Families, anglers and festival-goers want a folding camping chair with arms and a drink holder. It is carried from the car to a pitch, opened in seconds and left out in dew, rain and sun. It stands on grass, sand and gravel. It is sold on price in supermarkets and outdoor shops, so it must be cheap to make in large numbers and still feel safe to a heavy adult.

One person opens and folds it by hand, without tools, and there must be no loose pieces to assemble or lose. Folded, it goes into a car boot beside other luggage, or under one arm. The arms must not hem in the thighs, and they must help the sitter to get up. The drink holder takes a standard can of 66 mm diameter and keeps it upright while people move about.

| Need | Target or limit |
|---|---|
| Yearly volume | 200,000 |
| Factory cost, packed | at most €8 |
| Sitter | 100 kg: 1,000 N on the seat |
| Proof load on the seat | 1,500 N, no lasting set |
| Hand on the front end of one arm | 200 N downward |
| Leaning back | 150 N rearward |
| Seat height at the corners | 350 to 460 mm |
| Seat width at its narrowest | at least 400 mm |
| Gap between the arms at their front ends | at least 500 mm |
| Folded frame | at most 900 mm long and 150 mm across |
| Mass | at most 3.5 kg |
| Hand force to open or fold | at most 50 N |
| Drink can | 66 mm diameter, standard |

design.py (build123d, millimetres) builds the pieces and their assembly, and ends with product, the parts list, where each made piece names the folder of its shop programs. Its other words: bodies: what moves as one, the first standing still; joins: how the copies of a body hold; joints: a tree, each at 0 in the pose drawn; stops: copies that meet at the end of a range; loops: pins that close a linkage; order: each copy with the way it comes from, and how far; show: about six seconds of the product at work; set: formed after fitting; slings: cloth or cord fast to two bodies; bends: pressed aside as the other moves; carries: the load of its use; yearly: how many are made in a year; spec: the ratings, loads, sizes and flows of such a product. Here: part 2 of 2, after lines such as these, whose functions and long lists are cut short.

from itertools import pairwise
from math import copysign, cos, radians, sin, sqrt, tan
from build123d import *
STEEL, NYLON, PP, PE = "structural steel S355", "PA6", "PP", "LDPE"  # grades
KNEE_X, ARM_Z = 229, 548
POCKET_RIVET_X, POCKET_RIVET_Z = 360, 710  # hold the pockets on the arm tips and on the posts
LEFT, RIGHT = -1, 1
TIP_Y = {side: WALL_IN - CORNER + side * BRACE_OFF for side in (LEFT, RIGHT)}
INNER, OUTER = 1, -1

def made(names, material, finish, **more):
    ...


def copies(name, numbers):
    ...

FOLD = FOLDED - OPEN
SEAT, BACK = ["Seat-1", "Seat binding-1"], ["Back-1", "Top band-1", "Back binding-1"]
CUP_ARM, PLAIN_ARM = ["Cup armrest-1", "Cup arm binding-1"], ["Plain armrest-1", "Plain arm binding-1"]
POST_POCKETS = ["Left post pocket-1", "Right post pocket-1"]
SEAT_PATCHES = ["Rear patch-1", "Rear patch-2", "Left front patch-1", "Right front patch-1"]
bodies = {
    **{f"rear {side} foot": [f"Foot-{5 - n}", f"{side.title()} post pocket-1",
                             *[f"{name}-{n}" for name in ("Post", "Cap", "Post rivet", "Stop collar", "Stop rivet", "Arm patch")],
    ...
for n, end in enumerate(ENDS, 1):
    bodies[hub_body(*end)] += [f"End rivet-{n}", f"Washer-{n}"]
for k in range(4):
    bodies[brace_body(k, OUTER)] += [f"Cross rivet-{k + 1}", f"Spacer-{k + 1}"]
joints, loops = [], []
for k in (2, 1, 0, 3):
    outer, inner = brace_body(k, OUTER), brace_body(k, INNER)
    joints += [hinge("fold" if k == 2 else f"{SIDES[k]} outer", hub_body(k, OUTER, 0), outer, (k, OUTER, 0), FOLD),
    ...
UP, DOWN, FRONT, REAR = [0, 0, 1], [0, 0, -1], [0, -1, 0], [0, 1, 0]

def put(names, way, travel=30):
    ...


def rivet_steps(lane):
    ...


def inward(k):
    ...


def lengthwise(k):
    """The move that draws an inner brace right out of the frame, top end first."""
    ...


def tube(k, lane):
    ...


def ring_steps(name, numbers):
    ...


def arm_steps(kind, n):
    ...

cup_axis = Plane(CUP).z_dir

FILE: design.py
order = [
    {"put": copies("Foot", (1, 2, 3, 4))},
    *[put(tube(k, OUTER), -inward(k)) for k in range(4)],
    put(["Slider-1", "Slider-2", "Right connector-1"], UP, 40),
    {"put": ["Left connector-1"], "along": "Arm brace-1"},
    *rivet_steps(OUTER),  # first, while no inner brace hides their tails from the riveter
    *[put([f"Spacer-{k + 1}"], inward(k)) for k in range(4)],
    {"put": tube(0, INNER), "path": [lengthwise(0)]},  # foot end first, through its connector's slot
    *[{"put": tube(k, INNER), "path": [inward(k) * 100, lengthwise(k)]} for k in (1, 2, 3)],
    *[put([f"Cross rivet-{k + 1}"], -inward(k), 45) for k in range(4)],
    *rivet_steps(INNER),
    # All sewing comes before the stiff rings go in
    {"group": "sling", "steps": [
        {"put": ["Seat-1"]}, put(SEAT_PATCHES, DOWN), {"put": ["Seat binding-1"], "in_place": "wound"},
        put(["Back-1"], UP), put(["Top band-1"], FRONT), put(POST_POCKETS, REAR), {"put": ["Back binding-1"], "in_place": "wound"},
        *ring_steps("Eyelet", (1, 2)), *ring_steps("Grommet", (1, 2))]},
    {"group": "net", "steps": [{"put": ["Cup bag-1"]}, put(["Cup base-1"], -cup_axis)]},
    {"group": "cup arm", "steps": [
        *arm_steps("Cup", 1), put(["@net"], -cup_axis), *ring_steps("Eyelet", [3]), put(["Cup ring-1"], cup_axis), put(["Cup ring back-1"], -cup_axis, 100)]},
    {"group": "plain arm", "steps": [*arm_steps("Plain", 2), *ring_steps("Eyelet", [4])]},
    *[{"group": f"post {n}", "steps": [
        {"put": [f"Post-{n}"]}, put([f"Stop collar-{n}"], UP, 230), put([f"Stop rivet-{n}"], REAR), {"put": [arm], "along": f"Post-{n}"}, put([f"Cap-{n}"], UP)]}
      for n, arm in ((1, "@cup arm"), (2, "@plain arm"))],
    # Each post goes down through its eyelet in the seat, then up into its pocket
    {"group": "cover", "steps": [
        {"put": ["@sling"]}, *[{"put": [f"@post {n}"], "along": "Seat-1"} for n in (1, 2)],
        put(copies("Pocket washer", (3, 4)), REAR), put(copies("Pocket rivet", (3, 4)), REAR)]},
    put(["Cap-3"], [-1, 0, 0]), put(["Cap-4"], [1, 0, 0]),
    {"put": ["@cover"], "along": "Arm brace-1"},
    put(copies("Post rivet", (1, 2)), REAR),
    put(copies("Pocket washer", (1, 2)), DOWN),
    put(copies("Pocket rivet", (1, 2)), DOWN),
]

product = {
    "name": "Folding camping chair",
    "yearly": 200000,
    "pieces": {
        **made(["Brace", "Arm brace", "Post"], STEEL, "black paint"),  # powder coat
        **made(["Foot", "Slider", "Left connector", "Right connector"], NYLON, "black plastic"),
        **made(["Spacer", "Stop collar", "Eyelet", "Eyelet back", "Grommet", "Grommet back", "Cup ring", "Cup ring back"], PP, "black plastic"),
        **made(["Cap"], PE, "black plastic", flexible=True),  # its ribs fold back in the tube
        **made(["Seat", "Back", "Top band", "Left post pocket", "Right post pocket", "Cup armrest", "Plain armrest", "Arm pocket",
                "Left front patch", "Right front patch", "Rear patch", "Arm patch"], "fabric", "black fabric"),
        **{name: {"bought": f"knitted polyester net, 4 mm mesh, off the roll: {cut}", "material": "fabric", "finish": "black fabric"}
           for name, cut in (("Cup bag", "265 x 90"), ("Cup base", "disc 90"))},
        **{name: {"bought": "polyester binding tape 18 mm and sewing thread", "material": "fabric", "finish": "black fabric"}
           for name in ("Seat binding", "Back binding", "Cup arm binding", "Plain arm binding")},
        **{name: {"bought": rivet, "material": "cold-heading steel C10C", "finish": "zinc steel", "set": True} for name, rivet in (
            ("Cross rivet", "semi-tubular rivet DIN 6791 5 x 40"), ("End rivet", "semi-tubular rivet DIN 6791 5 x 25"),
            ("Post rivet", "blind rivet ISO 15979 4 x 8"), ("Stop rivet", "blind rivet ISO 15979 4 x 8"), ("Pocket rivet", "blind rivet ISO 15979 4 x 6"))},
        "Washer": {"bought": "ISO7089 M5"},
        "Pocket washer": {"bought": "ISO7089 M4"},
    },
    "bodies": bodies,
    "joints": joints,
    "loops": loops,
    "joins": [
        *[[f"Cap-{n}", end, "press"] for n, end in enumerate(["Post-1", "Post-2", "Arm brace-1", "Arm brace-2"], 1)],
        # A blind rivet is upset inside its tube, and draws socket, collar or pocket tight against it
        *[[f"Post rivet-{n}", copy, "stake"] for n, foot_copy in ((1, "Foot-4"), (2, "Foot-3")) for copy in (f"Post-{n}", foot_copy)],
        *[[f"Stop rivet-{n}", f"{name}-{n}", "stake"] for n in (1, 2) for name in ("Post", "Stop collar")],
        *[[f"Pocket rivet-{n}", end, "stake"] for n, end in enumerate(["Arm brace-1", "Arm brace-2", "Post-1", "Post-2"], 1)],
        *[[f"{name}-{n}", f"{name} back-{n}", "weld"] for name, count in (("Eyelet", 4), ("Grommet", 2), ("Cup ring", 1)) for n in range(1, count + 1)],
        *[["Seat-1", copy, "sew"] for copy in ["Seat binding-1", "Back-1", *SEAT_PATCHES]],
        *[["Back-1", copy, "sew"] for copy in ["Top band-1", "Back binding-1", *POST_POCKETS]],
        *[["Cup armrest-1", copy, "sew"] for copy in ["Cup arm binding-1", "Arm pocket-1", "Arm patch-1", "Cup bag-1"]],
        *[["Plain armrest-1", copy, "sew"] for copy in ["Plain arm binding-1", "Arm pocket-2", "Arm patch-2"]],
        *[[tape, pocket, "sew"] for tape, pocket in (("Cup arm binding-1", "Arm pocket-1"), ("Plain arm binding-1", "Arm pocket-2"), *(("Back binding-1", p) for p in POST_POCKETS))],
        *[[f"Eyelet back-{n}", under, "rests"] for n, under in enumerate([*copies("Slider", (1, 2)), *copies("Stop collar", (1, 2))], 1)],
        ["Cup bag-1", "Cup base-1", "sew"],
    ],
    "slings": [
        *[[copy, "front left top", "rear right top"] for copy in SEAT],
        *[[copy, "rear left foot", "rear right foot"] for copy in BACK],  # its lower edge also rises with the seat
        *[[copy, "rear left foot", "front outer brace"] for copy in CUP_ARM],
        *[[copy, "rear right foot", "front inner brace"] for copy in PLAIN_ARM],
    ],
    "bends": [  # the closing frame gathers the slack cloth, which is limp and doesn't spring back
        *[["Seat-1", copy] for copy in ("Post-2", *copies("Arm brace", (1, 2)), *copies("Brace", (1, 2, 3, 4)), "Right connector-1", "Grommet-2", "Grommet back-2")],
        *[[cloth, copy] for cloth in ("Back-1", "Back binding-1") for copy in ("Slider-2", "Brace-4", "Eyelet-2", "Eyelet back-2")],
    ],
    "stops": [{"joint": "fold", "at": FOLD, "between": ["Left connector-1", "Right connector-1"]}],
    "order": order,
    "show": [{"move": {"fold": FOLD}, "seconds": 3}, {"move": {"fold": 0}, "seconds": 3}],
    "carries": [{"on": ["Seat-1"], "newtons": 1000}],
    "spec": {"size": [790, 500, 800], "grams": 2900, "loads": [
        {"on": "Arm brace-1", "newtons": 200, "way": DOWN, "at": [-POCKET_RIVET_X, TIP_Y[LEFT], ARM_Z]},  # a hand, as the sitter gets up
        {"on": "Back-1", "newtons": 150, "way": REAR},  # the sitter leaning back
    ]},
}
